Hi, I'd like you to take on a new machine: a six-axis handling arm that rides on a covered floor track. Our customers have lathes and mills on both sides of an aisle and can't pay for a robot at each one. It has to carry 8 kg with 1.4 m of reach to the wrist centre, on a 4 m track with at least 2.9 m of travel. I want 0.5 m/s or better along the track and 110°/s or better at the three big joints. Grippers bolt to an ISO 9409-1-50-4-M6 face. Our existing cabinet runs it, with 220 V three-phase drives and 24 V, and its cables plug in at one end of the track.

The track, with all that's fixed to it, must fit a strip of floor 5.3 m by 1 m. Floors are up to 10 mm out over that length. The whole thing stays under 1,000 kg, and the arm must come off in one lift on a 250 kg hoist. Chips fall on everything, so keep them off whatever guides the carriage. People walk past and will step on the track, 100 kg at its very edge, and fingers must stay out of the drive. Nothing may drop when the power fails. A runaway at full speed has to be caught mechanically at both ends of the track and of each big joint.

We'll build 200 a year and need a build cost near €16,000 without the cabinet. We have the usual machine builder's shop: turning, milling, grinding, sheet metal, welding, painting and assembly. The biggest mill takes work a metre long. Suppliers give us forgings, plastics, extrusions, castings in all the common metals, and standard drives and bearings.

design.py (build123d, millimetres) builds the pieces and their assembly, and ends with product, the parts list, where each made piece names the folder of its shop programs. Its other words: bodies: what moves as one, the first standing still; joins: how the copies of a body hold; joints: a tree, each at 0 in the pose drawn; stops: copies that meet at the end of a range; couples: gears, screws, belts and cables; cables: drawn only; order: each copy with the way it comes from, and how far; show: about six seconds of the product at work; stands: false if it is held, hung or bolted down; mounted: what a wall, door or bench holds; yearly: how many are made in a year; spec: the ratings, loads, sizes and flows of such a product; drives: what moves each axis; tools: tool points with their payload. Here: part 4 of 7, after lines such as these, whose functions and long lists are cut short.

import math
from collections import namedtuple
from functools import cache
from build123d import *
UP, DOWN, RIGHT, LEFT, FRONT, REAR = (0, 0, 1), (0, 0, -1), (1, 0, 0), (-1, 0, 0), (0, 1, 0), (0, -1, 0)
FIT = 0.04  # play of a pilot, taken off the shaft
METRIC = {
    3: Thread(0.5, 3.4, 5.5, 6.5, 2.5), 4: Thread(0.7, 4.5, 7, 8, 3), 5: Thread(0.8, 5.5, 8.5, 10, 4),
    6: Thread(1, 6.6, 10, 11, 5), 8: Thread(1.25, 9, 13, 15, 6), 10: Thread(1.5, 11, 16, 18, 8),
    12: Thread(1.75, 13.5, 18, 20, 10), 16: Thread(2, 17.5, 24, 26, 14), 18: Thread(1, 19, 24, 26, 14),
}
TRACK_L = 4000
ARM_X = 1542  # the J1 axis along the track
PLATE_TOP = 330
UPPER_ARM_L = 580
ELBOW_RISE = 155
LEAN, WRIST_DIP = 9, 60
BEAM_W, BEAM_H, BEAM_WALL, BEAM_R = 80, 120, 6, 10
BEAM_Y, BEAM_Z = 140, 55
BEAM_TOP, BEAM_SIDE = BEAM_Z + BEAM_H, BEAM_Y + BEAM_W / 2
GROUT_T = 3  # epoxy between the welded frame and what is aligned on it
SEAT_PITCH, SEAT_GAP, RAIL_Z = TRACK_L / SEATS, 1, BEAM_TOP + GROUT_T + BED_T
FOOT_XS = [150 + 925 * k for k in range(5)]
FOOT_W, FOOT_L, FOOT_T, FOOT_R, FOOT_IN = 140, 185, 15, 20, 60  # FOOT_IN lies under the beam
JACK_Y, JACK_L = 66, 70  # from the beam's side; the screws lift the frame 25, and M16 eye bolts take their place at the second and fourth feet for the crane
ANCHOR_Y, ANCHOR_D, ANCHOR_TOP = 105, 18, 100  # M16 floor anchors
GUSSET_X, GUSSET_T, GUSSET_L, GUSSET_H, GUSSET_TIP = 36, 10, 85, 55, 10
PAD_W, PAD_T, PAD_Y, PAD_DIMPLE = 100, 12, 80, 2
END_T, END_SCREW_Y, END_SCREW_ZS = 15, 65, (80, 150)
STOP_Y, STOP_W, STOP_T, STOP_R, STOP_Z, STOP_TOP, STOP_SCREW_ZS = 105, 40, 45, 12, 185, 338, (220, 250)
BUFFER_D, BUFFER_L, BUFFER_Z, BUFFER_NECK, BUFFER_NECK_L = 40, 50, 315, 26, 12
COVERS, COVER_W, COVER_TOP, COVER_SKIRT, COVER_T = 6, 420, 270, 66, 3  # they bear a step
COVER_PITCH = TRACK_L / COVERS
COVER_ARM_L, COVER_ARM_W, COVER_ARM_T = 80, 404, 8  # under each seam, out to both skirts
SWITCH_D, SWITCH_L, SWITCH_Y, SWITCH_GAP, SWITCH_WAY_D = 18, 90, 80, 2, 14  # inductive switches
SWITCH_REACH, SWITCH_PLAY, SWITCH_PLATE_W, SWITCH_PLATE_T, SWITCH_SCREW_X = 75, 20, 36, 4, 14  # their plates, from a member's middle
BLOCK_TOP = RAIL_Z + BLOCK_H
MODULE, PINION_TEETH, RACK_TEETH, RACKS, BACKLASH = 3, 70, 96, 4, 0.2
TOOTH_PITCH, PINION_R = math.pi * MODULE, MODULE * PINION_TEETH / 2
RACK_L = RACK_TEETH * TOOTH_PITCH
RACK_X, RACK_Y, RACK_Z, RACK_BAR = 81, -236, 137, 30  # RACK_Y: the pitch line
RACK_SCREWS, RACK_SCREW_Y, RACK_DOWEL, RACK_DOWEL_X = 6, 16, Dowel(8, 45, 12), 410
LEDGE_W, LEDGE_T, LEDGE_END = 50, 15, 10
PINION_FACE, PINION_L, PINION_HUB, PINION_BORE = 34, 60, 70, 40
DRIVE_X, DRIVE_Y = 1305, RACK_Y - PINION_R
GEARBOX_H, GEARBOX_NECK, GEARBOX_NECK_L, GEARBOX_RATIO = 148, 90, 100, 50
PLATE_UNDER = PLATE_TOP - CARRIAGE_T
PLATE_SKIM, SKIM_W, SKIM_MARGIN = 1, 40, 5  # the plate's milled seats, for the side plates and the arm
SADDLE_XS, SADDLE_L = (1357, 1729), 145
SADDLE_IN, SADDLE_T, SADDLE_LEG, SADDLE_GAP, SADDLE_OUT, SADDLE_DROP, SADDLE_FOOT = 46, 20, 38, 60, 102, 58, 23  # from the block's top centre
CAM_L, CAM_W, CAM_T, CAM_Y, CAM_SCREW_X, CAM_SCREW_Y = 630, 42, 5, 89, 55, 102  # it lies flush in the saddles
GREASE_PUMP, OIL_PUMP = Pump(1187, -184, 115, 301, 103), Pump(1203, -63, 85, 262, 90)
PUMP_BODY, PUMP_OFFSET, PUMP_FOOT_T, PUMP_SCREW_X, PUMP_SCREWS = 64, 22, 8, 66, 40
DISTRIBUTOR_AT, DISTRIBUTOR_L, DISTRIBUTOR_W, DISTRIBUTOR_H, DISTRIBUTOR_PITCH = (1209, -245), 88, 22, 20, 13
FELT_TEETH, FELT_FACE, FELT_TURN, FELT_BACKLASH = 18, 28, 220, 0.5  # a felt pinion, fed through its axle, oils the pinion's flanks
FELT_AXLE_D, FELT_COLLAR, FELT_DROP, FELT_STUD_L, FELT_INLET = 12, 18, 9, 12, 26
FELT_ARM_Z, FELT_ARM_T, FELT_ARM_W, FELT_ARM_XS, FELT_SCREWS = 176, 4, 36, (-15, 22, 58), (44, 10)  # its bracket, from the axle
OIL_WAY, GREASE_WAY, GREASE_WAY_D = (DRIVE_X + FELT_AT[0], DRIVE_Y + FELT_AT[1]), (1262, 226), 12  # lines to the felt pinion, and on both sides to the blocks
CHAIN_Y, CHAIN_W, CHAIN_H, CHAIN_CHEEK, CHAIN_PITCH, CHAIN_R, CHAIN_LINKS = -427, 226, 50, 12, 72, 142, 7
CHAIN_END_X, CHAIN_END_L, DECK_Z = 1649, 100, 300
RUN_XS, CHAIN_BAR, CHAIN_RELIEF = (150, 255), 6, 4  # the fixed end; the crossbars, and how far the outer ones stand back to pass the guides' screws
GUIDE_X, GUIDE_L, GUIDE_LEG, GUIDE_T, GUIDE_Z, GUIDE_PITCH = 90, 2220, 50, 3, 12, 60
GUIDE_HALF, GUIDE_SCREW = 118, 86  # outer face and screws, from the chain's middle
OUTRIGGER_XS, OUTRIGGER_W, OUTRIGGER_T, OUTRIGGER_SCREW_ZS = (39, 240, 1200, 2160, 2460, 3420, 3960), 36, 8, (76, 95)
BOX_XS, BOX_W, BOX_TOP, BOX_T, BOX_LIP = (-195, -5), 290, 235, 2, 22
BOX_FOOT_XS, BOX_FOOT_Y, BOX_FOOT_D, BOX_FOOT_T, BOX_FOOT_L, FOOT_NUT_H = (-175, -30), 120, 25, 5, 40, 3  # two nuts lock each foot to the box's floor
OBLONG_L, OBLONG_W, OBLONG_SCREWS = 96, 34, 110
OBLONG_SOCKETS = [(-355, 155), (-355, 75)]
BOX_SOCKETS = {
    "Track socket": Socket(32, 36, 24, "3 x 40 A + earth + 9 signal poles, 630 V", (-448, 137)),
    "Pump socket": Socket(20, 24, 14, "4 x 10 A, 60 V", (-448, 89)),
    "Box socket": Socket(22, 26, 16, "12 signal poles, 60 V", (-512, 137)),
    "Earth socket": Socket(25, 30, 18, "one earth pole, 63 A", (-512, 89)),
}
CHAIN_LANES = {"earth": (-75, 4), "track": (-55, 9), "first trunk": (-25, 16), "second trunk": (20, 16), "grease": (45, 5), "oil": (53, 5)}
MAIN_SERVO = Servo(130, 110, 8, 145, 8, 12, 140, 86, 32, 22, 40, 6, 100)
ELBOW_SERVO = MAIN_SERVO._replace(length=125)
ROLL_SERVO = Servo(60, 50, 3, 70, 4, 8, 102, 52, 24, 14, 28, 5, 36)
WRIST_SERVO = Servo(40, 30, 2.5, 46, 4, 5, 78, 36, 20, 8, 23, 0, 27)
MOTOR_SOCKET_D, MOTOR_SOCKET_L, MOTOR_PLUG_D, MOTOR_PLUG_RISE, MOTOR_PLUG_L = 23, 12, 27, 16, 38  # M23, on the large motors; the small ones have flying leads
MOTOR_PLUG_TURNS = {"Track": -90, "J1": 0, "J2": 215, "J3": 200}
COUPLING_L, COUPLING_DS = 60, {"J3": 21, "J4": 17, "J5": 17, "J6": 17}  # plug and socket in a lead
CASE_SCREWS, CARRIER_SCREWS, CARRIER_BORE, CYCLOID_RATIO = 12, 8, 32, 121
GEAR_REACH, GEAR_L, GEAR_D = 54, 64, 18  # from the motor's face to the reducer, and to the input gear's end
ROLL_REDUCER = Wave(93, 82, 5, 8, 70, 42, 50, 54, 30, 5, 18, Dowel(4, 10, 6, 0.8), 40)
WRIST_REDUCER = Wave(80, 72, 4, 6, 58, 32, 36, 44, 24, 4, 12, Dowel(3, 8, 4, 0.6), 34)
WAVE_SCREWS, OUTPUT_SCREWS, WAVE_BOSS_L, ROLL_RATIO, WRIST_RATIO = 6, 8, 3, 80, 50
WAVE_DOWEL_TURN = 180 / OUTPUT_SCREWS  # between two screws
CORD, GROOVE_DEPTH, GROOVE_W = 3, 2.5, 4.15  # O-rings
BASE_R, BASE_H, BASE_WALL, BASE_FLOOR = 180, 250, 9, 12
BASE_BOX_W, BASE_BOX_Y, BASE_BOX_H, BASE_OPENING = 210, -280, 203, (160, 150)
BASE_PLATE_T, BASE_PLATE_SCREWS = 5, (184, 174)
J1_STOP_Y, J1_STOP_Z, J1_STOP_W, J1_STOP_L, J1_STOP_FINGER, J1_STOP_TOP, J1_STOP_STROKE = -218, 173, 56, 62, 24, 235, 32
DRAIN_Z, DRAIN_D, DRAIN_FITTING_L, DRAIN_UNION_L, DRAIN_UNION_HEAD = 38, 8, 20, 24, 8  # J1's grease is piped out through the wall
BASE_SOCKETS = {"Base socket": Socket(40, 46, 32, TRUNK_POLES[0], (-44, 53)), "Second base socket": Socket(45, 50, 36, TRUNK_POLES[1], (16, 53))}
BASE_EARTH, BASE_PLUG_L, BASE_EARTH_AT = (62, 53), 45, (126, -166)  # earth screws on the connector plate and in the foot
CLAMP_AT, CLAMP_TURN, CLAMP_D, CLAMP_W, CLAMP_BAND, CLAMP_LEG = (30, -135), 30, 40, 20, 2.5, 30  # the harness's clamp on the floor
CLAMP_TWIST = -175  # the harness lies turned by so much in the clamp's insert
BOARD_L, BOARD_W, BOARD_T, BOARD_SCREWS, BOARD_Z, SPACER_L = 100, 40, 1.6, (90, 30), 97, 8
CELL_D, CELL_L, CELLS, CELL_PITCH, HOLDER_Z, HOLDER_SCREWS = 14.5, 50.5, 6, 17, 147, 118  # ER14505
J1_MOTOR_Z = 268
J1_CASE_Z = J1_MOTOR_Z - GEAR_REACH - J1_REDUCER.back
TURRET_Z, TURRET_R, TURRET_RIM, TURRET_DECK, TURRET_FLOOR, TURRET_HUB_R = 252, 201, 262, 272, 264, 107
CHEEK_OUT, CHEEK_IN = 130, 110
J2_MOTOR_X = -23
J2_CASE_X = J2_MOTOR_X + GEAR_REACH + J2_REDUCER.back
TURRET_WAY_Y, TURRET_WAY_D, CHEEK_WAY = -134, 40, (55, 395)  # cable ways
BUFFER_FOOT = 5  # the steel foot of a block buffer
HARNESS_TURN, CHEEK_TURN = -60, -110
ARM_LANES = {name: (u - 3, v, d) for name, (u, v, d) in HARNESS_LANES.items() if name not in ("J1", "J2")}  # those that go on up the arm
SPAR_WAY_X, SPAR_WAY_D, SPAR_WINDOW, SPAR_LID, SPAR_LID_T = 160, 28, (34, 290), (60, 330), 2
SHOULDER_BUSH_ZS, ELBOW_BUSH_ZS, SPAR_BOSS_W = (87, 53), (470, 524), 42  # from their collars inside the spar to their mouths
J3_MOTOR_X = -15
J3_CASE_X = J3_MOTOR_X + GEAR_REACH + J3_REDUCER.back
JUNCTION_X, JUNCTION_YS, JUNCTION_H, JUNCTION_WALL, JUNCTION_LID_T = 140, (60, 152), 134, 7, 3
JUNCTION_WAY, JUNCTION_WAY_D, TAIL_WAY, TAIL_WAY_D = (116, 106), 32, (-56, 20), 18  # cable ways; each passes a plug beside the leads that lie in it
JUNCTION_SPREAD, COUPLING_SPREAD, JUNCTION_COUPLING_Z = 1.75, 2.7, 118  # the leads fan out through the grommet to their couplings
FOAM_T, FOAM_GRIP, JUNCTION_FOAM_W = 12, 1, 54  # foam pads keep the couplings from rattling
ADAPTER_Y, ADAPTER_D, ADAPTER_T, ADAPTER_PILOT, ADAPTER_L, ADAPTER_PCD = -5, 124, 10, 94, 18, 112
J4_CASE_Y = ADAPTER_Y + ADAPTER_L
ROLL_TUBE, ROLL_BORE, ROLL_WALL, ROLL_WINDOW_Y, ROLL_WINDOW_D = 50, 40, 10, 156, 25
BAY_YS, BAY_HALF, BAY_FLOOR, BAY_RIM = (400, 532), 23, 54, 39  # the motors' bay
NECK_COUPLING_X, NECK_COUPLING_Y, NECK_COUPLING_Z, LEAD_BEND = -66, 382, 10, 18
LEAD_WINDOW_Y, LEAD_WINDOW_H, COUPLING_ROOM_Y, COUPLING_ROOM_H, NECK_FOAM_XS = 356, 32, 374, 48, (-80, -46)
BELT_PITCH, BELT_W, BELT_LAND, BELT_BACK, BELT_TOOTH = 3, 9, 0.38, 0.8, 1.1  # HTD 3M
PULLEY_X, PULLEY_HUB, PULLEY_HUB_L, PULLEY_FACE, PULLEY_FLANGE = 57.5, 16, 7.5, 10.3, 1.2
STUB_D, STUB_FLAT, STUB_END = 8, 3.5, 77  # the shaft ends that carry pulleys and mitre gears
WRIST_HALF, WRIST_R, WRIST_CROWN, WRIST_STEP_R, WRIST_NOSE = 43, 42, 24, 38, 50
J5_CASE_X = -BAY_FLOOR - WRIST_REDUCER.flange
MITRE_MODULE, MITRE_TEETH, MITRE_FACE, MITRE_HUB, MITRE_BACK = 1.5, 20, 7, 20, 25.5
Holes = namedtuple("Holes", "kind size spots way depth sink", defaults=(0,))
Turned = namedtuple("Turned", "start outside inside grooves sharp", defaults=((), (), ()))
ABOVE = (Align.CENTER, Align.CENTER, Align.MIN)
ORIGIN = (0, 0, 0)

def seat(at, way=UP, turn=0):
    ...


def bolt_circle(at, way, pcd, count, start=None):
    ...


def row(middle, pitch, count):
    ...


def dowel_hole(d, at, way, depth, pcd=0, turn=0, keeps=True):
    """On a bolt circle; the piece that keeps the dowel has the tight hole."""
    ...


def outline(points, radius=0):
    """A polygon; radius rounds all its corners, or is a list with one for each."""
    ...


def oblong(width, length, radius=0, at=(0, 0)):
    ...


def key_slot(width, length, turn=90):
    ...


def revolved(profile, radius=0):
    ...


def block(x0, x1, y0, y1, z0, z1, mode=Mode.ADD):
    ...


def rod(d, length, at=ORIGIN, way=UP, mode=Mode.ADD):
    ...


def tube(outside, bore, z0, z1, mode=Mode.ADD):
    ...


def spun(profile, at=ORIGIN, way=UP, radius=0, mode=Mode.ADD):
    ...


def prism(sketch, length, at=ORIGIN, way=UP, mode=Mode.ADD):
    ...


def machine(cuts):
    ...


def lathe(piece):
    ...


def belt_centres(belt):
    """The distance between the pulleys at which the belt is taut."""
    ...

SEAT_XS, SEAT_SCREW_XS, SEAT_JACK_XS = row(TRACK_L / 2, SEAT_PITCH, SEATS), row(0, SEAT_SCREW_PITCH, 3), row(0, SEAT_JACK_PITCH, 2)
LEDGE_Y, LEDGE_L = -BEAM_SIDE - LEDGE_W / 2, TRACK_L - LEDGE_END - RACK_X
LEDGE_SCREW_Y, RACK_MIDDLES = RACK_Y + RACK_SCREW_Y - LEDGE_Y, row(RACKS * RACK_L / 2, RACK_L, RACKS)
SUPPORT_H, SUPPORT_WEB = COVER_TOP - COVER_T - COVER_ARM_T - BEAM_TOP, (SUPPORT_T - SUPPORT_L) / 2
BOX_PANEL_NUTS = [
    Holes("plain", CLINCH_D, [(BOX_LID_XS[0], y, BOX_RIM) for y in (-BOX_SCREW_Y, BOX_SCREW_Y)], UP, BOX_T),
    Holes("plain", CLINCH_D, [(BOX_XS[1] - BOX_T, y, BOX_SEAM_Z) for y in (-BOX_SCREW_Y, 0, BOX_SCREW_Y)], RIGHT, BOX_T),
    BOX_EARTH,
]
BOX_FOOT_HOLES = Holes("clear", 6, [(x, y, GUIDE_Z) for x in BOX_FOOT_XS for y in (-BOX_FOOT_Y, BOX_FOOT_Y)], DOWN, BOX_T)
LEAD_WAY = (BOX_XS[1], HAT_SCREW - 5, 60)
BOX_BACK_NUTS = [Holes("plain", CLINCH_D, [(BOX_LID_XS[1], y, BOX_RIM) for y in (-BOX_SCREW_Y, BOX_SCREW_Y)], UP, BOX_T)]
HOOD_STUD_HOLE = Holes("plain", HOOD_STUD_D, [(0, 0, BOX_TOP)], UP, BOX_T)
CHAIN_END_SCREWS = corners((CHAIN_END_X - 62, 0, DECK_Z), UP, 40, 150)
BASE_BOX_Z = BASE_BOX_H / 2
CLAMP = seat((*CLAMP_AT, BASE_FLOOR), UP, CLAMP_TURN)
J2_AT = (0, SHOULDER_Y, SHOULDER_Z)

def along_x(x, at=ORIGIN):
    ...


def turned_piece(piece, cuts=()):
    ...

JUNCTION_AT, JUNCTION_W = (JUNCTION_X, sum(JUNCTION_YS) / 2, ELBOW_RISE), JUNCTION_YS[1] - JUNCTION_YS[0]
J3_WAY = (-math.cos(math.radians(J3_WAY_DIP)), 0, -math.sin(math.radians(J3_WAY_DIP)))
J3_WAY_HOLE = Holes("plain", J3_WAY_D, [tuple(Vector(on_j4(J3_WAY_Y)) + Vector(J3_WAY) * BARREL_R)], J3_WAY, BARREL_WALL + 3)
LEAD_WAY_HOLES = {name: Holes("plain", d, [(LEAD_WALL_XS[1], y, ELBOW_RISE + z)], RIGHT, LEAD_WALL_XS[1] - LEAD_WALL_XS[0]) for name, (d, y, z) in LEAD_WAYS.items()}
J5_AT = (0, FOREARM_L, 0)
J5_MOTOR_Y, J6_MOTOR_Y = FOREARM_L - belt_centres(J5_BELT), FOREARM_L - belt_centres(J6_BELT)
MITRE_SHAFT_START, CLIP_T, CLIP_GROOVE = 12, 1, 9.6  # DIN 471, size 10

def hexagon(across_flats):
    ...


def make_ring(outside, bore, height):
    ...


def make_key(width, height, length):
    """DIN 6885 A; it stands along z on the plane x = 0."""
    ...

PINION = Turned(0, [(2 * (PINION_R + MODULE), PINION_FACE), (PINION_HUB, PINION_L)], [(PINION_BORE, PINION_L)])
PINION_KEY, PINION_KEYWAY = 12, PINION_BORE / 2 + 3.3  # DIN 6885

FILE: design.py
def tooth_gap(teeth, module, backlash):
    """The involute gap of a spur gear, centred on the x axis."""
    pitch, angle = module * teeth / 2, math.radians(20)

    def flank(r, side):
        slope = math.acos(min(pitch * math.cos(angle) / r, 1))
        turn = (math.pi * module / 2 + backlash) / (2 * pitch) + math.tan(slope) - slope - math.tan(angle) + angle
        return r * math.cos(turn), side * r * math.sin(turn)

    radii = (pitch - 1.25 * module, pitch, pitch + 1.1 * module)
    with BuildSketch() as gap:
        with BuildLine():
            for side in (1, -1):
                ThreePointArc(*[flank(r, side) for r in radii])
            for r in radii[::2]:
                Line(flank(r, 1), flank(r, -1))
        make_face()
    return gap.sketch


def make_pinion():
    gap = tooth_gap(PINION_TEETH, MODULE, BACKLASH / 2)
    with BuildPart() as pinion:
        lathe(PINION)
        with BuildSketch():
            with PolarLocations(0, PINION_TEETH, 180 / PINION_TEETH):
                add(gap)
        extrude(amount=PINION_FACE, mode=Mode.SUBTRACT)
        block(0, PINION_KEYWAY, -PINION_KEY / 2, PINION_KEY / 2, 0, PINION_L, Mode.SUBTRACT)
    return pinion.part


def make_felt_pinion():
    with BuildPart() as pinion:
        with BuildSketch():
            Circle(MODULE * (FELT_TEETH / 2 + 0.9))
            Circle((FELT_AXLE_D + 0.1) / 2, mode=Mode.SUBTRACT)
            with PolarLocations(0, FELT_TEETH):
                add(tooth_gap(FELT_TEETH, MODULE, FELT_BACKLASH), mode=Mode.SUBTRACT)
        extrude(amount=FELT_FACE)
    return pinion.part


def make_felt_axle():
    """The oil comes in by the push-in fitting on its stud, and out by a cross hole inside the felt."""
    low, middle = -FELT_DROP - FELT_FACE - 1, -FELT_DROP - FELT_FACE / 2
    with BuildPart() as axle:
        lathe(Turned(low - 3, [(FELT_COLLAR, low), (FELT_AXLE_D, -FELT_DROP), (FELT_COLLAR, 0), (10, FELT_STUD_L), (9, FELT_INLET)]))
        rod(3, FELT_INLET - middle + 3, (0, 0, FELT_INLET), DOWN, Mode.SUBTRACT)
        rod(2, FELT_AXLE_D, (0, 0, middle), RIGHT, Mode.SUBTRACT)
    return axle.part


BUFFER_STUD = 16


@cache
def make_buffer():
    r, neck = BUFFER_D / 2, BUFFER_NECK / 2
    return revolved([(0, -BUFFER_STUD), (5, -BUFFER_STUD), (5, 0), (neck, 0), (neck, BUFFER_NECK_L), (r, BUFFER_NECK_L), (r, BUFFER_L), (0, BUFFER_L)], [0, 0, 0, 0, 0, 0, 4, 0])


def buffer_screw_hole(stops):
    return Holes("clear", stops.stud, [(0, 0, stops.buffer_l)], UP, stops.buffer_l, stops.buffer_l - BUFFER_FOOT)


@cache
def make_block_buffer(stops):
    """Its screw bears on the steel foot that it is cast on."""
    with BuildPart() as buffer:
        prism(oblong(stops.buffer_w, stops.buffer_d, 3), stops.buffer_l)
        machine([buffer_screw_hole(stops)])
    return buffer.part


@cache
def make_proximity_switch():
    with BuildPart() as switch:
        rod(SWITCH_D, SWITCH_L, way=DOWN)
    return switch.part


# ---- Servo motors: the flange's face lies on z = 0, the shaft points up, the key along x and the socket away from it

def servo_zones(servo):
    """The stator's diameter, and the depths at which stator and brake begin and end."""
    return 0.82 * servo.side, servo.flange + 2, 0.64 * servo.length, 0.68 * servo.length, 0.9 * servo.length


def has_socket(servo):
    return servo.side > 100


def servo_socket(servo):
    """The face of its socket, or of its lead's outlet."""
    return (-servo.side / 2 - (MOTOR_SOCKET_L if has_socket(servo) else servo.flange * 2 / 3), 0, -servo.socket)


def key_seat(servo):
    """How far the key's foot lies from the axis, and its middle and length along the shaft."""
    return servo.shaft / 2 - 0.6 * servo.key, (servo.shaft_l + servo.pilot_l) / 2 + 1, servo.shaft_l - servo.pilot_l - 8


def servo_holes(servo):
    return Holes("clear", servo.screw, bolt_circle((0, 0, -servo.flange), DOWN, servo.pcd, 4), DOWN, servo.flange)


def shaft_end(servo):
    size = 6 if servo.shaft > 20 else 4
    return [Holes("tap", size, [(0, 0, servo.shaft_l)], UP, 2.5 * size)] if servo.key else []


@cache
def make_servo_case(servo):
    bore, front, _, _, back = servo_zones(servo)
    side, notch, end = servo.side, METRIC[servo.screw].head + 1.6, -servo.length - servo.cap_l
    with BuildPart() as case:
        with BuildSketch():
            add(oblong(side, side, side / 20))
            with GridLocations(servo.pcd / math.sqrt(2) + side / 2 - notch, servo.pcd / math.sqrt(2) + side / 2 - notch, 2, 2):
                add(oblong(side / 2, side / 2, notch / 2), mode=Mode.SUBTRACT)
            if servo.side > 100:
                for turn in range(0, 360, 90):
                    add([Rot(0, 0, turn) * oblong(3, 4, at=(side / 2, y)) for y in (-30, -18, 18, 30)], mode=Mode.SUBTRACT)  # cooling grooves
        extrude(amount=-servo.length)
        prism(oblong(side, side, side / 16), -servo.flange)
        spun([(0, -servo.length), (servo.cap / 2, -servo.length), (servo.cap / 2 - 1, end), (0, end)], radius=[0, 0, servo.cap / 20, 0])
        lathe(Turned(-1, [(servo.pilot - FIT, servo.pilot_l)]))
        if servo.pilot_l > GROOVE_W + 2:
            tube(servo.pilot + 2, servo.pilot - 2 * GROOVE_DEPTH, (servo.pilot_l - GROOVE_W) / 2, (servo.pilot_l + GROOVE_W) / 2, Mode.SUBTRACT)
        rod(MOTOR_SOCKET_D if has_socket(servo) else 1.6 * servo.flange, -servo_socket(servo)[0] - servo.side / 2 + 2, servo_socket(servo), RIGHT)
        rod(bore, back - front, (0, 0, -front), DOWN, Mode.SUBTRACT)
        rod(servo.cap - 8, servo.cap_l - 3, (0, 0, -servo.length), DOWN, Mode.SUBTRACT)
        rod(servo.shaft + 0.1, servo.length + servo.pilot_l, (0, 0, -servo.length), UP, Mode.SUBTRACT)
        machine([servo_holes(servo)])
    return case.part


@cache
def make_servo_stator(servo):
    bore, front, end, _, _ = servo_zones(servo)
    air, turns = 0.24 * servo.side, 0.09 * servo.length
    return revolved([(air, -front - turns), (air + 2, -front - turns), (air + 2, -front - 1), (bore / 2 - 2, -front - 1), (bore / 2 - 2, -front - turns), (bore / 2, -front - turns),
                     (bore / 2, turns - end), (bore / 2 - 2, turns - end), (bore / 2 - 2, -end), (air + 2, -end), (air + 2, turns - end), (air, turns - end)])


@cache
def make_servo_rotor(servo):
    bore, front, end, brake, _ = servo_zones(servo)
    turns = 0.09 * servo.length
    with BuildPart() as rotor:
        rod(servo.shaft, servo.shaft_l + servo.length + 0.5 * servo.cap_l, (0, 0, servo.shaft_l), DOWN)
        rod(0.48 * servo.side - 1, end - front - 2 * turns, (0, 0, -front - turns), DOWN)  # magnets
        rod(0.7 * bore, 0.03 * servo.length, (0, 0, -brake - 0.04 * servo.length), DOWN)  # brake disc
        if servo.key:
            foot, middle, length = key_seat(servo)
            prism(key_slot(servo.key, length), servo.key, (foot, 0, middle), RIGHT, Mode.SUBTRACT)
        else:
            block(STUB_FLAT, STUB_D, -STUB_D, STUB_D, servo.pilot_l + 1, servo.shaft_l, Mode.SUBTRACT)
        machine(shaft_end(servo))
    return rotor.part


@cache
def make_servo_brake(servo):
    bore, _, _, front, back = servo_zones(servo)
    with BuildPart() as brake:
        tube(bore, servo.shaft + 2, -back, -front)
        rod(0.7 * bore + 1, 0.03 * servo.length + 0.4, (0, 0, 0.2 - front - 0.04 * servo.length), DOWN, Mode.SUBTRACT)
    return brake.part


@cache
def make_servo_encoder(servo):
    with BuildPart() as encoder:
        rod(0.6 * servo.cap, 0.7 * servo.cap_l, (0, 0, -servo.length), DOWN)
        rod(servo.shaft + 0.4, 0.5 * servo.cap_l + 0.5, (0, 0, -servo.length), DOWN, Mode.SUBTRACT)
    return encoder.part


def make_servo_key(servo):
    return make_key(servo.key, servo.key, key_seat(servo)[2])


MOTOR_PLUG_THREAD = 10


@cache
def make_motor_plug():
    """A right-angle plug; it stands on its socket's face, and the lead leaves along x."""
    top = MOTOR_PLUG_RISE + 11
    with BuildPart() as plug:
        lathe(Turned(-MOTOR_PLUG_THREAD, [(MOTOR_PLUG_D, 4), (22, top)], [(MOTOR_SOCKET_D, 0), (0, top)]))
        rod(20, MOTOR_PLUG_L, (0, 0, MOTOR_PLUG_RISE), RIGHT)
    return plug.part


@cache
def make_coupling(axis):
    """Plug and socket, mated and drawn as one"""
    d = COUPLING_DS[axis]
    return turned_piece(Turned(0, [(d - 4, COUPLING_L / 3), (d, 2 * COUPLING_L / 3), (d - 4, COUPLING_L)]))


JUNCTION_PLUGS = {axis: (COUPLING_SPREAD * u, COUPLING_SPREAD * v) for axis, (u, v, _) in ARM_LANES.items() if axis in COUPLING_DS}
NECK_PLUGS = {"J5": (0, -NECK_COUPLING_Z), "J6": (0, NECK_COUPLING_Z)}


def coupling_pad(shape, plugs):
    """It grips the couplings by their middles, and stands where they start."""
    with BuildPart() as pad:
        prism(shape, FOAM_T, (0, 0, (COUPLING_L - FOAM_T) / 2))
        for axis, at in plugs.items():
            rod(COUPLING_DS[axis] - FOAM_GRIP, COUPLING_L, (*at, 0), mode=Mode.SUBTRACT)
    return pad.part


def make_junction_pad():
    return coupling_pad(oblong(JUNCTION_FOAM_W, JUNCTION_W - 2 * (JUNCTION_WALL - FOAM_GRIP), 3, (JUNCTION_X - FOAM_GRIP - JUNCTION_FOAM_W / 2 - JUNCTION_WAY[0], JUNCTION_AT[1] - JUNCTION_WAY[1])), JUNCTION_PLUGS)


def make_neck_pad():
    outer, inner = NECK_FOAM_XS
    return coupling_pad(oblong(inner - outer, 2 * (BAY_HALF + FOAM_GRIP), 3, ((inner + outer) / 2 - NECK_COUPLING_X, 0)), NECK_PLUGS)


def keyed_hub(servo, start):
    """The bore, keyway and screw hole of what sits on a motor's shaft."""
    rod(servo.shaft + FIT / 2, servo.shaft_l - start, (0, 0, start), mode=Mode.SUBTRACT)
    block(0, key_seat(servo)[0] + servo.key + 0.2, -servo.key / 2, servo.key / 2, start, servo.shaft_l, Mode.SUBTRACT)
    rod(METRIC[shaft_end(servo)[0].size].clear, GEAR_L, mode=Mode.SUBTRACT)


@cache
def make_input_gear():
    start = MAIN_SERVO.pilot_l + 2
    with BuildPart() as gear:
        lathe(Turned(start, [(36, MAIN_SERVO.shaft_l + 6), (GEAR_D, GEAR_L)]))
        keyed_hub(MAIN_SERVO, start)
    return gear.part


# ---- Cycloidal reducers: the case's flange lies on z = 0, the output points up

def cycloid_zones(reducer):
    """Where the two lobed discs begin, how thick each is, and the radius of the ring of pins."""
    disc = (reducer.back + reducer.out - 42) / 2
    return 19 - reducer.back, disc, reducer.carrier / 2 + 3


def case_holes(reducer):
    return Holes("clear", reducer.screw, bolt_circle((0, 0, reducer.flange), UP, reducer.pcd, CASE_SCREWS), UP, reducer.flange)


def carrier_holes(reducer):
    return Holes("tap through", reducer.out_screw, bolt_circle((0, 0, reducer.out), UP, reducer.out_pcd, CARRIER_SCREWS), UP, 1.5 * reducer.out_screw + 3)


def make_cycloid_case(reducer):
    start, disc, pins = cycloid_zones(reducer)
    with BuildPart() as case:
        lathe(Turned(-reducer.back, [(reducer.spigot - FIT, 0), (reducer.flange_d, reducer.flange), (reducer.spigot - 2, reducer.out - 8)], [(reducer.carrier + 0.1, reducer.out - 8)],
                     [(-reducer.back / 2 - GROOVE_W / 2, GROOVE_W, reducer.spigot - 2 * GROOVE_DEPTH)]))
        with BuildSketch(Plane.XY.offset(start)):
            Circle(pins)
            with PolarLocations(pins, 40):
                Circle(2.2, mode=Mode.SUBTRACT)
        extrude(amount=2 * disc + 1, mode=Mode.SUBTRACT)
        machine([case_holes(reducer), Holes("plain", reducer.dowel.d, [(reducer.pcd / 2, 0, reducer.flange)], UP, reducer.flange)])
    return case.part


def make_cycloid_carrier(reducer):
    start, disc, pins = cycloid_zones(reducer)
    crank = reducer.carrier / 4 + 4
    with BuildPart() as carrier:
        tube(reducer.carrier - FIT, CARRIER_BORE, start - 8, start)
        tube(reducer.carrier - FIT, CARRIER_BORE, start + 2 * disc + 1, reducer.out)
        for k in (0, 1):
            with BuildSketch(Plane.XY.offset(start + 0.5 + k * disc)):
                Circle(pins - 2.4)
                with PolarLocations(pins - 2, 39, k * 180 / 39):
                    Circle(2.4, mode=Mode.SUBTRACT)
                Circle(CARRIER_BORE / 2, mode=Mode.SUBTRACT)
            extrude(amount=disc - 0.5)
        for spot in bolt_circle((0, 0, -reducer.back), UP, 2 * crank, 3):  # crankshafts with their planet gears
            rod(14, reducer.back + start + 2 * disc + 2, spot)
            rod(2 * crank - GEAR_D - 1, GEAR_L - GEAR_REACH, spot)
        machine([carrier_holes(reducer), dowel_hole(reducer.out_dowel.d, (0, 0, reducer.out), UP, reducer.out_dowel.length - reducer.out_dowel.depth, reducer.out_pcd, keeps=False)])
    return carrier.part


# ---- The track's planetary gearbox: it stands on z = 0, the output points down

PINION_Z = RACK_Z - (PINION_FACE - RACK_BAR) / 2
OUTPUT_END, OUTPUT_SHOULDER = PINION_Z + 1 - PLATE_UNDER, PINION_Z + PINION_L - PLATE_UNDER
PINION_KEY_FOOT, PINION_KEY_L = PINION_BORE / 2 - 5, 56
GEARBOX_CUTS = [Holes("tap through", 8, bolt_circle((0, 0, z), way, MAIN_SERVO.pcd, 4), way, 18) for z, way in ((0, DOWN), (GEARBOX_H, UP))]
GEARBOX_OUTPUT_CUTS = [Holes("tap", 12, [(0, 0, OUTPUT_END)], DOWN, 28)]


def make_gearbox_case():
    side = MAIN_SERVO.side
    with BuildPart() as case:
        prism(oblong(side, side, 8), 22)
        prism(oblong(side - 6, side - 6, 36), 80)
        prism(oblong(side, side, 8), GEARBOX_H - 84, (0, 0, GEARBOX_H), DOWN)
        rod(side - 14, GEARBOX_H)
        for turn in (0, 90):
            for x in (-20, 20):
                prism(Rot(0, 0, turn) * oblong(6, side, at=(x, 0)), 84)  # ribs
        for way in (RIGHT, LEFT, FRONT, REAR):
            rod(16, 1.5, Vector(way) * side / 2 + Vector(0, 0, GEARBOX_H - 28), [-v for v in way], Mode.SUBTRACT)  # caps over the coupling
        rod(GEARBOX_NECK - FIT, GEARBOX_NECK_L, way=DOWN)
        rod(100, GEARBOX_H, (0, 0, 18), mode=Mode.SUBTRACT)
        rod(MAIN_SERVO.pilot, 10, (0, 0, GEARBOX_H), DOWN, Mode.SUBTRACT)
        rod(50.1, GEARBOX_NECK_L + 20, (0, 0, 20), DOWN, Mode.SUBTRACT)
        machine(GEARBOX_CUTS)
    return case.part


def make_gearbox_output():
    sun = GEARBOX_H - GEAR_L
    with BuildPart() as output:
        lathe(Turned(OUTPUT_END, [(PINION_BORE - FIT / 2, OUTPUT_SHOULDER), (50, 18.1), (96, sun - 10)]))
        for spot in bolt_circle((0, 0, sun - 11), UP, 58, 3):  # planets
            rod(12, 12, spot)
            rod(58 - GEAR_D - 1, 12, (*spot[:2], sun))
        prism(key_slot(PINION_KEY, PINION_KEY_L), 8, (PINION_KEY_FOOT, 0, (OUTPUT_END + OUTPUT_SHOULDER) / 2), RIGHT, Mode.SUBTRACT)
        machine(GEARBOX_OUTPUT_CUTS)
    return output.part


# ---- Strain wave reducers: the case's back lies on z = 0, the output points up

WAVE_Z, WAVE_L = 6, 8  # the wave generator


def wave_case_holes(reducer):
    return Holes("clear", reducer.screw, bolt_circle((0, 0, reducer.flange), UP, reducer.pcd, WAVE_SCREWS, 0), UP, reducer.flange)


def wave_output_holes(reducer):
    return Holes("tap through", reducer.out_screw, bolt_circle((0, 0, reducer.length), UP, reducer.out_pcd, OUTPUT_SCREWS, 0), UP, 10)


def make_wave_case(reducer, opening):
    with BuildPart() as case:
        lathe(Turned(-3, [(reducer.pilot - FIT, 0), (reducer.flange_d, reducer.flange), (reducer.body - FIT, reducer.length - 1.5)], [(opening, WAVE_Z - 1), (reducer.output + 0.1, reducer.length - 1.5)]))
        machine([wave_case_holes(reducer)])
    return case.part


def make_wave_output(reducer):
    with BuildPart() as output:
        lathe(Turned(WAVE_Z - 0.9, [(reducer.output, reducer.length), (reducer.boss - FIT, reducer.length + WAVE_BOSS_L)]))
        rod(reducer.output - 9, WAVE_L + 2, (0, 0, WAVE_Z - 1), mode=Mode.SUBTRACT)  # the flexspline's cup
        rod(reducer.output - 2, reducer.length - 12 - WAVE_Z - WAVE_L - 1, (0, 0, WAVE_Z + WAVE_L + 1), mode=Mode.SUBTRACT)
        machine([wave_output_holes(reducer), dowel_hole(reducer.dowel.d, (0, 0, reducer.length), UP, reducer.dowel.length - reducer.dowel.depth, reducer.dowel_pcd, WAVE_DOWEL_TURN, False)])
    return output.part


ROLL_WAVE_END = ADAPTER_L + WAVE_Z + WAVE_L


def make_roll_wave_generator():
    """In its motor's coordinates."""
    start = ROLL_SERVO.pilot_l + 1
    with BuildPart() as generator:
        lathe(Turned(start, [(26, ROLL_WAVE_END - WAVE_L), (ROLL_REDUCER.output - 9.4, ROLL_WAVE_END)]))
        keyed_hub(ROLL_SERVO, start)
    return generator.part


def make_wrist_wave_generator(stub):
    with BuildPart() as generator:
        lathe(Turned(-stub, [(STUB_D - FIT / 2, -3), (14, WAVE_Z), (WRIST_REDUCER.output - 9.4, WAVE_Z + WAVE_L)]))
        block(STUB_FLAT, STUB_D, -STUB_D, STUB_D, -stub, 13 - stub, Mode.SUBTRACT)
    return generator.part


# ---- Belts, pulleys and mitre gears

PULLEY_L = PULLEY_HUB_L + PULLEY_FACE + 2 * PULLEY_FLANGE
PULLEY_MIDDLE = PULLEY_HUB_L + PULLEY_FLANGE + PULLEY_FACE / 2


def pitch_radius(teeth):
    return teeth * BELT_PITCH / (2 * math.pi)


def belt_point(belt, s, h):
    """The point s along the pitch line, clockwise from the top of the motor's pulley, and h outside it."""
    r1, r2, c = pitch_radius(belt.motor), pitch_radius(belt.driven), belt_centres(belt)
    a = math.asin((r1 - r2) / c)
    run, wrap = c * math.cos(a), r2 * (math.pi - 2 * a)
    if s < run:
        return (r1 + h) * math.sin(a) + s * math.cos(a), (r1 + h) * math.cos(a) - s * math.sin(a)
    if s < run + wrap:
        t = math.pi / 2 - a - (s - run) / r2
        return c + (r2 + h) * math.cos(t), (r2 + h) * math.sin(t)
    if s < 2 * run + wrap:
        return c + (r2 + h) * math.sin(a) - (s - run - wrap) * math.cos(a), -(r2 + h) * math.cos(a) - (s - run - wrap) * math.sin(a)
    t = a - math.pi / 2 - (s - 2 * run - wrap) / r1
    return (r1 + h) * math.cos(t), (r1 + h) * math.sin(t)


def groove_turn(belt, driven):
    """The angle at which one of the belt's teeth lies in a pulley."""
    x, y = belt_point(belt, ((belt_centres(belt) // BELT_PITCH + 3 if driven else belt.teeth - 2) + 0.5) * BELT_PITCH, 0)
    return math.degrees(math.atan2(y, x - driven * belt_centres(belt)))


def make_belt(belt):
    tooth = [(-1, -BELT_LAND), (-0.5, -BELT_LAND - BELT_TOOTH), (0.5, -BELT_LAND - BELT_TOOTH), (1, -BELT_LAND)]
    r1, r2, c = pitch_radius(belt.motor) + BELT_BACK, pitch_radius(belt.driven) + BELT_BACK, belt_centres(belt)
    a = math.asin((r1 - r2) / c)
    top1, top2 = (r1 * math.sin(a), r1 * math.cos(a)), (c + r2 * math.sin(a), r2 * math.cos(a))
    with BuildPart() as loop:
        with BuildSketch():
            with BuildLine():
                Line(top1, top2)
                ThreePointArc(top2, (c + r2, 0), (top2[0], -top2[1]))
                Line((top2[0], -top2[1]), (top1[0], -top1[1]))
                ThreePointArc((top1[0], -top1[1]), (-r1, 0), top1)
            make_face()
            add(outline([belt_point(belt, (k + 0.5) * BELT_PITCH + u, h) for k in range(belt.teeth) for u, h in tooth]), mode=Mode.SUBTRACT)
        extrude(amount=BELT_W, dir=UP)
    return loop.part


def set_screw_hole(z, length):
    return Holes("tap through", 4, [(STUB_FLAT + length, 0, z)], RIGHT, STUB_FLAT + length)


PULLEY_SET, HUBLESS_SET, MITRE_SET = set_screw_hole(PULLEY_HUB_L / 2, 4.5), set_screw_hole(PULLEY_MIDDLE, 12), set_screw_hole(MITRE_BACK - 4, 6.5)


def make_pulley(teeth, turn, hub=True):
    tip = pitch_radius(teeth) - BELT_LAND
    with BuildPart() as pulley:
        with BuildSketch(Plane.XY.offset(PULLEY_HUB_L)):
            Circle(tip)
            with PolarLocations(tip, teeth, turn):
                add(outline([(0.3, 1.1), (-1.25, 0.65), (-1.25, -0.65), (0.3, -1.1)]), mode=Mode.SUBTRACT)
        extrude(amount=PULLEY_L - PULLEY_HUB_L)
        for z in (PULLEY_HUB_L, PULLEY_L - PULLEY_FLANGE):
            rod(2 * tip + 4, PULLEY_FLANGE, (0, 0, z))
        if hub:
            rod(PULLEY_HUB, PULLEY_HUB_L)
        rod(STUB_D, PULLEY_L, mode=Mode.SUBTRACT)
        machine([PULLEY_SET if hub else HUBLESS_SET])
    return pulley.part


@cache
def make_mitre_gear():
    """The apex of its pitch cone is the origin."""
    r, lean = MITRE_MODULE * MITRE_TEETH / 2, math.sqrt(0.5)
    toe = 1 - MITRE_FACE * lean / r
    flank = [(-1.55, 0.88), (-0.6, 0.86), (0, 0.7), (0.55, 0.5), (1, 0.27)]  # height and half thickness, in modules
    heel = [Vector(r + h * MITRE_MODULE * lean, side * t * MITRE_MODULE, r - h * MITRE_MODULE * lean) for side in (1, -1) for h, t in flank[::side]]
    root = (r - 1.25 * MITRE_MODULE * lean, r + 1.25 * MITRE_MODULE * lean)
    with BuildPart() as tooth:
        loft([Face(Wire.make_polygon([point * size for point in heel])) for size in (toe, 1)], ruled=True)
    with BuildPart() as gear:
        spun([(STUB_D / 2, MITRE_SHAFT_START), (toe * root[0] - 1.2, MITRE_SHAFT_START), (toe * root[0] - 0.1, toe * root[1] - 0.1), (root[0] + 0.1, root[1] + 0.1), (root[0] - 1, root[1] + 1.6),
              (MITRE_HUB / 2, root[1] + 1.6), (MITRE_HUB / 2, MITRE_BACK), (STUB_D / 2, MITRE_BACK)])
        with PolarLocations(0, MITRE_TEETH):
            add(tooth.part)
        machine([MITRE_SET])
    return gear.part


# ---- Cable chain: a link reaches from its own pivot, the origin, along x; z is the pivot's axis

CHAIN_PIN, CHAIN_INSIDE = 16, CHAIN_W / 2 - CHAIN_CHEEK


def chain_cheek(start, end, pivot, clear):
    """One layer of a side plate: round about one pivot, and cut free of the neighbour at the other."""
    with BuildSketch() as cheek:
        add(oblong(end - start, CHAIN_H, at=((start + end) / 2, 0)))
        with Locations((pivot, 0)):
            Circle(CHAIN_H / 2)
        if clear is not None:
            with Locations((clear, 0)):
                Circle(CHAIN_H / 2 + 0.4, mode=Mode.SUBTRACT)
    return cheek.sketch


@cache
def chain_link():
    half = CHAIN_CHEEK / 2
    with BuildPart() as link:
        for side in (1, -1):
            prism(chain_cheek(0, CHAIN_PITCH - 18, 0, CHAIN_PITCH), side * half, (0, 0, side * CHAIN_INSIDE))
            prism(chain_cheek(18, CHAIN_PITCH, CHAIN_PITCH, 0), side * half, (0, 0, side * (CHAIN_INSIDE + half)))
            rod(CHAIN_PIN, half, (0, 0, side * (CHAIN_INSIDE + half)), (0, 0, side))
            rod(CHAIN_PIN, half, (CHAIN_PITCH, 0, side * (CHAIN_INSIDE + half)), (0, 0, side), Mode.SUBTRACT)
            add(seat((CHAIN_PITCH, 0, side * CHAIN_W / 2), (0, 0, -side)) * make_ring(CHAIN_H - 14, CHAIN_H - 20, 1), mode=Mode.SUBTRACT)
        for outer, inner in ((CHAIN_H / 2 - CHAIN_RELIEF, CHAIN_H / 2 - CHAIN_RELIEF - CHAIN_BAR), (-CHAIN_H / 2, CHAIN_BAR - CHAIN_H / 2)):
            block(CHAIN_PITCH / 2 - 10, CHAIN_PITCH / 2 + 10, outer, inner, -CHAIN_INSIDE, CHAIN_INSIDE)  # crossbar
    return link.part


CHAIN_END_T, COMB_T, COMB_X, LANE_TOP, LANE_LOW = 5, 5, -3, DECK_Z + CHAIN_H / 2 - 2, 43  # the cables' heights at the two ends
CHAIN_END_HOLES = Holes("clear", 6, [(x - CHAIN_END_X, z - DECK_Z - CHAIN_H / 2 + CHAIN_END_T, y) for x, y, z in CHAIN_END_SCREWS], FRONT, CHAIN_END_T)
CHAIN_STEP = 2 * math.asin(CHAIN_PITCH / 2 / CHAIN_R)  # from link to link in the bend
BEND_WRAP = (CHAIN_LINKS - 1) * CHAIN_STEP
BEND_FOOT = (CHAIN_END_X + CHAIN_PITCH + CHAIN_R * math.sin(BEND_WRAP), DECK_Z + CHAIN_H / 2 - CHAIN_R * (1 - math.cos(BEND_WRAP)))  # the pin that joins it to the run


def make_chain_bend():
    """The moving end and the links of the bend; they ride on the carriage as one rigid length"""
    half, low, step = CHAIN_CHEEK / 2, -CHAIN_H / 2, math.degrees(CHAIN_STEP)
    place = Location()
    with BuildPart() as end:
        for side in (1, -1):
            block(-CHAIN_END_L, -30, low, low + CHAIN_END_T, side * 60, side * (CHAIN_INSIDE + half))
            with BuildSketch(Plane.XY.offset(side * (CHAIN_INSIDE + half))):
                add(outline([(-CHAIN_END_L, low), (0, low), (0, -low), (-12, -low - 3), (-CHAIN_END_L, low + 8)]))
                Circle(CHAIN_H / 2)
                Circle(CHAIN_PIN / 2, mode=Mode.SUBTRACT)
            extrude(amount=side * half)
        block(COMB_X - COMB_T, COMB_X, low, 10, -CHAIN_INSIDE - 1, CHAIN_INSIDE + 1)  # strain relief
        for y, d in CHAIN_LANES.values():
            rod(d, COMB_T, (COMB_X, LANE_TOP - DECK_Z + low, -y), LEFT, Mode.SUBTRACT)
        machine([CHAIN_END_HOLES])
        for k in range(CHAIN_LINKS):
            add(place * chain_link())
            place = place * Pos(CHAIN_PITCH, 0, 0) * Rot(0, 0, -step if k else -step / 2)
    return end.part


RUN_FOOT = 4
CHAIN_RUN_HOLES = Holes("clear", 6, [(OUTRIGGER_XS[1], y, RUN_FOOT) for y in (-GUIDE_SCREW, GUIDE_SCREW)], UP, RUN_FOOT)


def make_chain_run():
    """The fixed end and the lower run, of the links' section and pinned to the bend; its links lie as one rigid length"""
    (start, shut), (pin_x, pin_z) = RUN_XS, BEND_FOOT
    end, rise = pin_x - CHAIN_PITCH / 2, pin_z - GUIDE_Z - GUIDE_T
    with BuildPart() as run:
        prism(oblong(CHAIN_W, CHAIN_H, 2, (0, CHAIN_H / 2)), end - start, (start, 0, 0), RIGHT)
        add(seat((pin_x, 0, rise), REAR, 180 + math.degrees(math.asin((rise - CHAIN_H / 2) / CHAIN_PITCH))) * chain_link())
        block(shut, end, -CHAIN_INSIDE, CHAIN_INSIDE, 0, CHAIN_RELIEF, Mode.SUBTRACT)  # it lies on its side plates
        block(start, end, -CHAIN_INSIDE, CHAIN_INSIDE, CHAIN_RELIEF + CHAIN_BAR, CHAIN_H - CHAIN_BAR, Mode.SUBTRACT)
        block(start + 40, shut - CHAIN_BAR / 2, -CHAIN_INSIDE, CHAIN_INSIDE, RUN_FOOT, CHAIN_H, Mode.SUBTRACT)
        block(start, start + COMB_T, -CHAIN_INSIDE, CHAIN_INSIDE, RUN_FOOT, CHAIN_H)  # strain relief
        for y, d in CHAIN_LANES.values():
            rod(d, COMB_T, (start, y, LANE_LOW - GUIDE_Z - GUIDE_T), RIGHT, Mode.SUBTRACT)
        machine([CHAIN_RUN_HOLES])
    return run.part


# ---- Lubrication, sockets and batteries

PUMP_OUTLET = (PUMP_OFFSET, -PUMP_BODY / 2 - 12, 45)
PUMP_HOLES = Holes("clear", 8, [(PUMP_SCREW_X, y, PUMP_FOOT_T) for y in (-PUMP_SCREWS / 2, PUMP_SCREWS / 2)], UP, PUMP_FOOT_T)
DISTRIBUTOR_HOLES = Holes("clear", 5, [(side * (DISTRIBUTOR_L / 2 - 6), 0, DISTRIBUTOR_H) for side in (-1, 1)], UP, DISTRIBUTOR_H, 6)


def make_pump(pump):
    with BuildPart() as body:
        prism(oblong(PUMP_BODY, PUMP_BODY, 8, (PUMP_OFFSET, 0)), pump.neck - 12)
        prism(oblong(44, PUMP_BODY, 8, (PUMP_SCREW_X - 12, 0)), PUMP_FOOT_T)
        spun([(0, pump.neck - 14), (pump.tank / 2 - 14, pump.neck - 14), (pump.tank / 2, pump.neck), (0, pump.neck)])
        rod(16, 14, PUMP_OUTLET, FRONT)
        machine([PUMP_HOLES])
    return body.part


def make_tank(pump):
    r = pump.tank / 2
    return revolved([(r - 4, pump.neck), (r, pump.neck), (r, pump.top), (0, pump.top), (0, pump.top - 4), (r - 4, pump.top - 4)], [0, 0, 2, 0, 0, 0])

def make_distributor():
    with BuildPart() as manifold:
        Box(DISTRIBUTOR_L, DISTRIBUTOR_W, DISTRIBUTOR_H, align=ABOVE)
        for x in row(0, DISTRIBUTOR_PITCH, 5):  # the inlet in the middle, and an outlet for each block
            prism(hexagon(10), 10, (x, 0, DISTRIBUTOR_H))
        machine([DISTRIBUTOR_HOLES])
    return manifold.part


DRAIN_FITTING = Turned(-10, [(10, 0), (14, DRAIN_FITTING_L)], [(6, DRAIN_FITTING_L)])
DRAIN_UNION = Turned(-DRAIN_UNION_L, [(12, -DRAIN_UNION_L / 2), (16, 0)], [(6, 0)])
DRAIN_PLUG_HOLE = Holes("tap through", 10, [(0, 0, DRAIN_UNION_HEAD)], UP, 12)


def make_drain_fitting():
    with BuildPart() as fitting:
        lathe(DRAIN_FITTING)
        prism(hexagon(17), 8)
        Hole(DRAIN_FITTING.inside[0][0] / 2)
    return fitting.part


def make_drain_union():
    with BuildPart() as union:
        lathe(DRAIN_UNION._replace(sharp=[0]))
        prism(hexagon(22), DRAIN_UNION_HEAD)
        machine([DRAIN_PLUG_HOLE])
    return union.part


OBLONG_CUTS = [Holes("tap through", 4, [(side * OBLONG_SCREWS / 2, 0, 0) for side in (-1, 1)], UP, 7)]
SOCKET_L, SOCKET_RIM = 22, 3


@cache
def make_oblong_socket():
    with BuildPart() as socket:
        prism(oblong(OBLONG_SCREWS + 12, OBLONG_W + 10, 4), -7)
        prism(oblong(OBLONG_L - 1, OBLONG_W - 1, 3), 34, (0, 0, 4), DOWN)
        prism(oblong(OBLONG_L - 9, OBLONG_W - 9, 2), -16, (0, 0, 4), mode=Mode.SUBTRACT)
        machine(OBLONG_CUTS)
    return socket.part


@cache
def make_round_socket(size):
    with BuildPart() as socket:
        lathe(Turned(-SOCKET_L, [(size.d, 0), (size.d + 6, SOCKET_RIM)], [(0, -10), (size.plug, SOCKET_RIM)]))
    return socket.part


@cache
def make_round_plug(size):
    with BuildPart() as plug:
        lathe(Turned(-10, [(size.plug, 0), (size.d + 2, BASE_PLUG_L / 2), (size.plug + 2, BASE_PLUG_L)]))
    return plug.part


HOLDER_L, HOLDER_H, HOLDER_FLOOR = CELLS * CELL_PITCH + 2, 13, 2
HOLDER_OUTLET = (-HOLDER_L / 2, 18, 8)  # its lead leaves by the end, clear of the board
HOLDER_HOLES = Holes("clear", 4, [(side * HOLDER_SCREWS / 2, 0, 3) for side in (-1, 1)], UP, 3)
CELL_SPOTS = [(x, -CELL_L / 2, HOLDER_FLOOR + CELL_D / 2) for x in row(0, CELL_PITCH, CELLS)]


def make_battery_holder():
    with BuildPart() as holder:
        prism(oblong(HOLDER_L, CELL_L + 6, 2), HOLDER_H)
        prism(oblong(HOLDER_SCREWS + 12, 14, 3), 3)
        for spot in CELL_SPOTS:
            rod(CELL_D, CELL_L, spot, FRONT, Mode.SUBTRACT)
        machine([HOLDER_HOLES])
    return holder.part


# ---------------------------------------------------------------- Where everything stands

CARRIAGE = Pos(ARM_X, 0, PLATE_UNDER)
DRIVE = Pos(DRIVE_X, DRIVE_Y, PLATE_UNDER)
BOX = Pos(0, CHAIN_Y, 0)
ARM = Pos(ARM_X, 0, PLATE_TOP - PLATE_SKIM)
UPPER = ARM * Pos(*J2_AT) * Rot(LEAN, 0, 0)
ELBOW = UPPER * Pos(0, 0, UPPER_ARM_L) * Rot(-LEAN, 0, 0)
FORE = ELBOW * Pos(0, 0, ELBOW_RISE)
WRIST = FORE * Pos(*J5_AT) * Rot(-WRIST_DIP, 0, 0)

TRACK_MOTOR = DRIVE * seat((0, 0, GEARBOX_H), DOWN, 180)
J1_MOTOR, J1_CASE = ARM * seat((0, 0, J1_MOTOR_Z), DOWN), ARM * seat((0, 0, J1_CASE_Z), DOWN)
J2_MOTOR, J2_CASE = ARM * seat(along_x(J2_MOTOR_X, J2_AT), RIGHT), ARM * seat(along_x(J2_CASE_X, J2_AT), RIGHT)
J3_MOTOR, J3_CASE = ELBOW * seat(along_x(J3_MOTOR_X), RIGHT, 180), ELBOW * seat(along_x(J3_CASE_X), RIGHT)
J4_MOTOR, J4_CASE = FORE * seat((0, ADAPTER_Y, 0), FRONT, 90), FORE * seat((0, J4_CASE_Y, 0), FRONT)
J5_MOTOR, J5_CASE = FORE * seat((-BAY_FLOOR, J5_MOTOR_Y, 0), LEFT), FORE * seat(along_x(J5_CASE_X, J5_AT), RIGHT)
J6_MOTOR, J6_CASE = FORE * seat((BAY_FLOOR, J6_MOTOR_Y, 0), RIGHT, 180), WRIST * seat((0, WRIST_NOSE, 0), FRONT)
MITRE_TURN = (180 / MITRE_TEETH - WRIST_DIP) % (360 / MITRE_TEETH)  # a gap of the first gear faces a tooth of the second
MITRE = FORE * seat(J5_AT, RIGHT, MITRE_TURN)
NOSE = WRIST * seat(ORIGIN, FRONT)
PINION_TURN = 90 - math.degrees((round((DRIVE_X - RACK_X) / TOOTH_PITCH) * TOOTH_PITCH + RACK_X - DRIVE_X) / PINION_R)
OUTPUT = DRIVE * Rot(0, 0, PINION_TURN)
FELT = Pos(*OIL_WAY, FELT_ARM_Z)
FELT_PHASE = FELT_TURN + 180 + (FELT_TURN - PINION_TURN) % (360 / PINION_TEETH) * PINION_TEETH / FELT_TEETH  # a gap faces the pinion's tooth
PANEL = ARM * seat((0, BASE_BOX_Y - BASE_PLATE_T, BASE_BOX_Z), REAR)
HOLDER = PANEL * seat((0, HOLDER_Z - BASE_BOX_Z, -BASE_PLATE_T), DOWN)
BOARD = PANEL * seat((0, BOARD_Z - BASE_BOX_Z, -BASE_PLATE_T - SPACER_L), DOWN)

SIDES = [Pos(0, BEAM_Y, 0), Pos(0, -BEAM_Y, 0)]
ENDS = [Location(), Pos(TRACK_L, 0, 0) * Rot(0, 0, 180)]
SEAT_BEDS = [Pos(x, side * BEAM_Y, BEAM_TOP) * Rot(0, 0, 90 + 90 * side) for side in (1, -1) for x in SEAT_XS]
SUPPORTS = [ENDS[0] * Pos(BEAM_W / 2, 0, BEAM_TOP), *[Pos(k * COVER_PITCH, 0, BEAM_TOP) for k in range(1, COVERS)], ENDS[1] * Pos(BEAM_W / 2, 0, BEAM_TOP)]
FEET = [Pos(x, side * BEAM_SIDE, BEAM_Z - FOOT_T) * Rot(0, 0, 90 - 90 * side) for side in (1, -1) for x in FOOT_XS]
SADDLES = [Pos(x, side * BEAM_Y, BLOCK_TOP) * Rot(0, 0, 90 - 90 * side) for side in (1, -1) for x in SADDLE_XS]
# Overtravel, home, overtravel: the outer two trip 70 mm before the buffers
SWITCH_PLATES = [seat((x, SWITCH_Y, BEAM_TOP), UP, turn) for x, turn in ((BEAM_W / 2, 0), (COVER_PITCH, 0), (TRACK_L - BEAM_W / 2, 180))]
SWITCHES = [plate * Pos(SWITCH_REACH, 0, 0) for plate in SWITCH_PLATES]
BOX_NUTS = [BOX * seat(spot, holes.way) * seat((0, 0, -BOX_T), DOWN) for holes in BOX_PANEL_NUTS + BOX_BACK_NUTS for spot in holes.spots]
BOX_FEET = [BOX * Pos(x, y, 0) for x, y, _ in BOX_FOOT_HOLES.spots]
HOOD = BOX * Pos(sum(BOX_XS) / 2, 0, 0)
HOOD_STUD = HOOD * seat(HOOD_STUD_HOLE.spots[0], DOWN)
HARNESS_GRIP = ARM * seat((0, TURRET_WAY_Y, TURRET_FLOOR), UP, HARNESS_TURN)
J1_STOP = ARM * Pos(0, J1_STOP_Y, J1_STOP_Z)
STOPS = [end * Pos(-END_T - STOP_T / 2, y, STOP_Z) for end in ENDS for y in (-STOP_Y, STOP_Y)]
SOCKETS = {name: seat((BOX_XS[0], *socket.at), LEFT) for name, socket in BOX_SOCKETS.items()}
ARM_SOCKETS = {name: PANEL * Pos(socket.at[0], socket.at[1] - BASE_BOX_Z, 0) for name, socket in BASE_SOCKETS.items()}
BASE_PLUGS = {name.replace("socket", "plug"): socket for name, socket in BASE_SOCKETS.items()}
OBLONGS = dict(zip(("Oblong socket", "Second oblong socket"), (seat((BOX_XS[0] + BOX_T, y, z), LEFT) for y, z in OBLONG_SOCKETS)))
BUSHES = {
    "Turret bush": ARM * seat((CHEEK_OUT, *CHEEK_WAY), RIGHT, CHEEK_TURN),
    "Shoulder bush": UPPER * seat((SPAR_WAY_X, 0, SHOULDER_BUSH_ZS[0])),
    "Elbow bush": UPPER * seat((SPAR_WAY_X, 0, ELBOW_BUSH_ZS[0]), DOWN),
    "Junction bush": ELBOW * seat((*JUNCTION_WAY, ELBOW_RISE - JUNCTION_H / 2), DOWN),
    "J3 bush": ELBOW * seat(J3_WAY_HOLE.spots[0], J3_WAY),
    "Roll bush": FORE * seat((ROLL_TUBE / 2, ROLL_WINDOW_Y, 0), RIGHT),
    **{name: ELBOW * seat(hole.spots[0], hole.way) for name, hole in LEAD_WAY_HOLES.items()},
    "Clamp insert": ARM * CLAMP * seat((CLAMP_W / 2, 0, CLAMP_D / 2 + CLAMP_BAND), RIGHT, CLAMP_TWIST),
}
JUNCTION_PAD, NECK_PAD = ELBOW * Pos(*JUNCTION_WAY, JUNCTION_COUPLING_Z), FORE * seat((NECK_COUPLING_X, NECK_COUPLING_Y, 0), FRONT)
COUPLINGS = {axis: JUNCTION_PAD * Pos(*at) for axis, at in JUNCTION_PLUGS.items()}
NECK_COUPLINGS = {axis: NECK_PAD * Pos(*at) for axis, at in NECK_PLUGS.items()}
DRAIN_UNION_AT = ARM * seat((BASE_R + 1, 0, DRAIN_Z), RIGHT)
GREASER, OILER = (Pos(pump.x, pump.y, PLATE_TOP) for pump in (GREASE_PUMP, OIL_PUMP))


def key_place(motor, servo):
    foot, middle, _ = key_seat(servo)
    return [motor * Pos(foot, 0, middle)]


def servo_places(axis, motor, servo):
    """What stands still in a motor, and what turns."""
    fixed = {f"{axis} motor {part}": [motor] for part in ("case", "stator", "brake", "encoder")}
    if servo.pilot_l > GROOVE_W + 2:
        fixed[f"{axis} motor ring"] = [motor * Pos(0, 0, servo.pilot_l / 2)]
    if has_socket(servo):
        fixed[f"{axis} motor plug"] = [motor * seat(servo_socket(servo), LEFT, MOTOR_PLUG_TURNS[axis])]
    return fixed, {f"{axis} motor rotor": [motor], **({f"{axis} motor key": key_place(motor, servo)} if servo.key else {})}


MOTORS = {
    "Track": (TRACK_MOTOR, MAIN_SERVO), "J1": (J1_MOTOR, MAIN_SERVO), "J2": (J2_MOTOR, MAIN_SERVO), "J3": (J3_MOTOR, ELBOW_SERVO),
    "J4": (J4_MOTOR, ROLL_SERVO), "J5": (J5_MOTOR, WRIST_SERVO), "J6": (J6_MOTOR, WRIST_SERVO),
}
STATORS, ROTORS = ({axis: servo_places(axis, *motor)[k] for axis, motor in MOTORS.items()} for k in (0, 1))
PULLEY_UP = Pos(0, 0, PULLEY_X - BAY_FLOOR)

BODIES = {
    "frame": {
        "Rear beam": [Pos(0, BEAM_Y, BEAM_Z + BEAM_H / 2)],
        "Front beam": [Pos(0, -BEAM_Y, BEAM_Z + BEAM_H / 2)],
        "Cross member": [Pos(k * COVER_PITCH, 0, BEAM_Z + BEAM_H / 2) for k in range(1, COVERS)],
        "End member": [end * Pos(BEAM_W / 2, 0, BEAM_Z + BEAM_H / 2) for end in ENDS],
        "Seat grout": SEAT_BEDS,
        "Rail seat": [place * Pos(0, 0, GROUT_T) for place in SEAT_BEDS],
        "Rack ledge": [Pos(RACK_X + LEDGE_L / 2, LEDGE_Y, RACK_Z - GROUT_T - LEDGE_T)],
        "Rack grout": [Pos(RACK_X + x, RACK_Y + RACK_SCREW_Y, RACK_Z - GROUT_T) for x in RACK_MIDDLES],
        "Foot": FEET,
        "Gusset": [foot * seat((x - GUSSET_T / 2, 0, FOOT_T), RIGHT) for foot in FEET for x in (-GUSSET_X, GUSSET_X)],
        "Jack nut": [foot * seat((0, JACK_Y, 0), DOWN) for foot in FEET],
        "Levelling pad": [foot * Pos(0, PAD_Y, FOOT_T - BEAM_Z) for foot in FEET],
        "Floor anchor": [foot * Pos(0, ANCHOR_Y, FOOT_T - BEAM_Z) for foot in FEET],
        "Anchor washer": [foot * Pos(0, ANCHOR_Y, FOOT_T) for foot in FEET],
        "Anchor nut": [foot * Pos(0, ANCHOR_Y, FOOT_T + 3) for foot in FEET],
        "Rail": [side * Pos(0, 0, RAIL_Z) for side in SIDES],
        "Rack": [Pos(RACK_X + k * RACK_L, RACK_Y, RACK_Z) for k in range(RACKS)],
        "Cover support": SUPPORTS,
        "Cover arm": [support * Pos(0, 0, SUPPORT_H + COVER_ARM_T) for support in SUPPORTS],
        "Track cover": [Pos(x, 0, COVER_TOP) for x in row(TRACK_L / 2, COVER_PITCH, COVERS)],
        "Switch plate": SWITCH_PLATES,
        "Limit switch": [switch * Pos(0, 0, BLOCK_TOP + SADDLE_T - CAM_T - SWITCH_GAP - BEAM_TOP) for switch in SWITCHES],
        "Switch nut": [switch * Pos(0, 0, z) for z in (SWITCH_PLATE_T, -4) for switch in SWITCHES],
        "Lead bush": [BOX * seat(LEAD_WAY, RIGHT)],
        "End plate": [end * seat((-END_T, 0, 0), RIGHT) for end in ENDS],
        "Stop bracket": STOPS,
        "Buffer": [stop * seat((STOP_T / 2, 0, BUFFER_Z - STOP_Z), RIGHT) for stop in STOPS],
        "Outrigger": [Pos(x, 0, 0) for x in OUTRIGGER_XS],
        "Chain guide": [Pos(GUIDE_X + (k + 0.5) * GUIDE_L, CHAIN_Y - side * GUIDE_HALF, GUIDE_Z) * Rot(0, 0, 90 - 90 * side) for side in (1, -1) for k in (0, 1)],
        "Guide clip": [Pos(OUTRIGGER_XS[1], CHAIN_Y - GUIDE_HALF, GUIDE_Z)],
        "Chain run": [Pos(0, CHAIN_Y, GUIDE_Z + GUIDE_T)],
        "Box panel": [BOX],
        "Box back": [BOX],
        "Clinch nut": BOX_NUTS,
        "Foot nut": [foot * Pos(0, 0, z) for z in (GUIDE_Z - FOOT_NUT_H, GUIDE_Z + BOX_T) for foot in BOX_FEET],
        "Box foot": BOX_FEET,
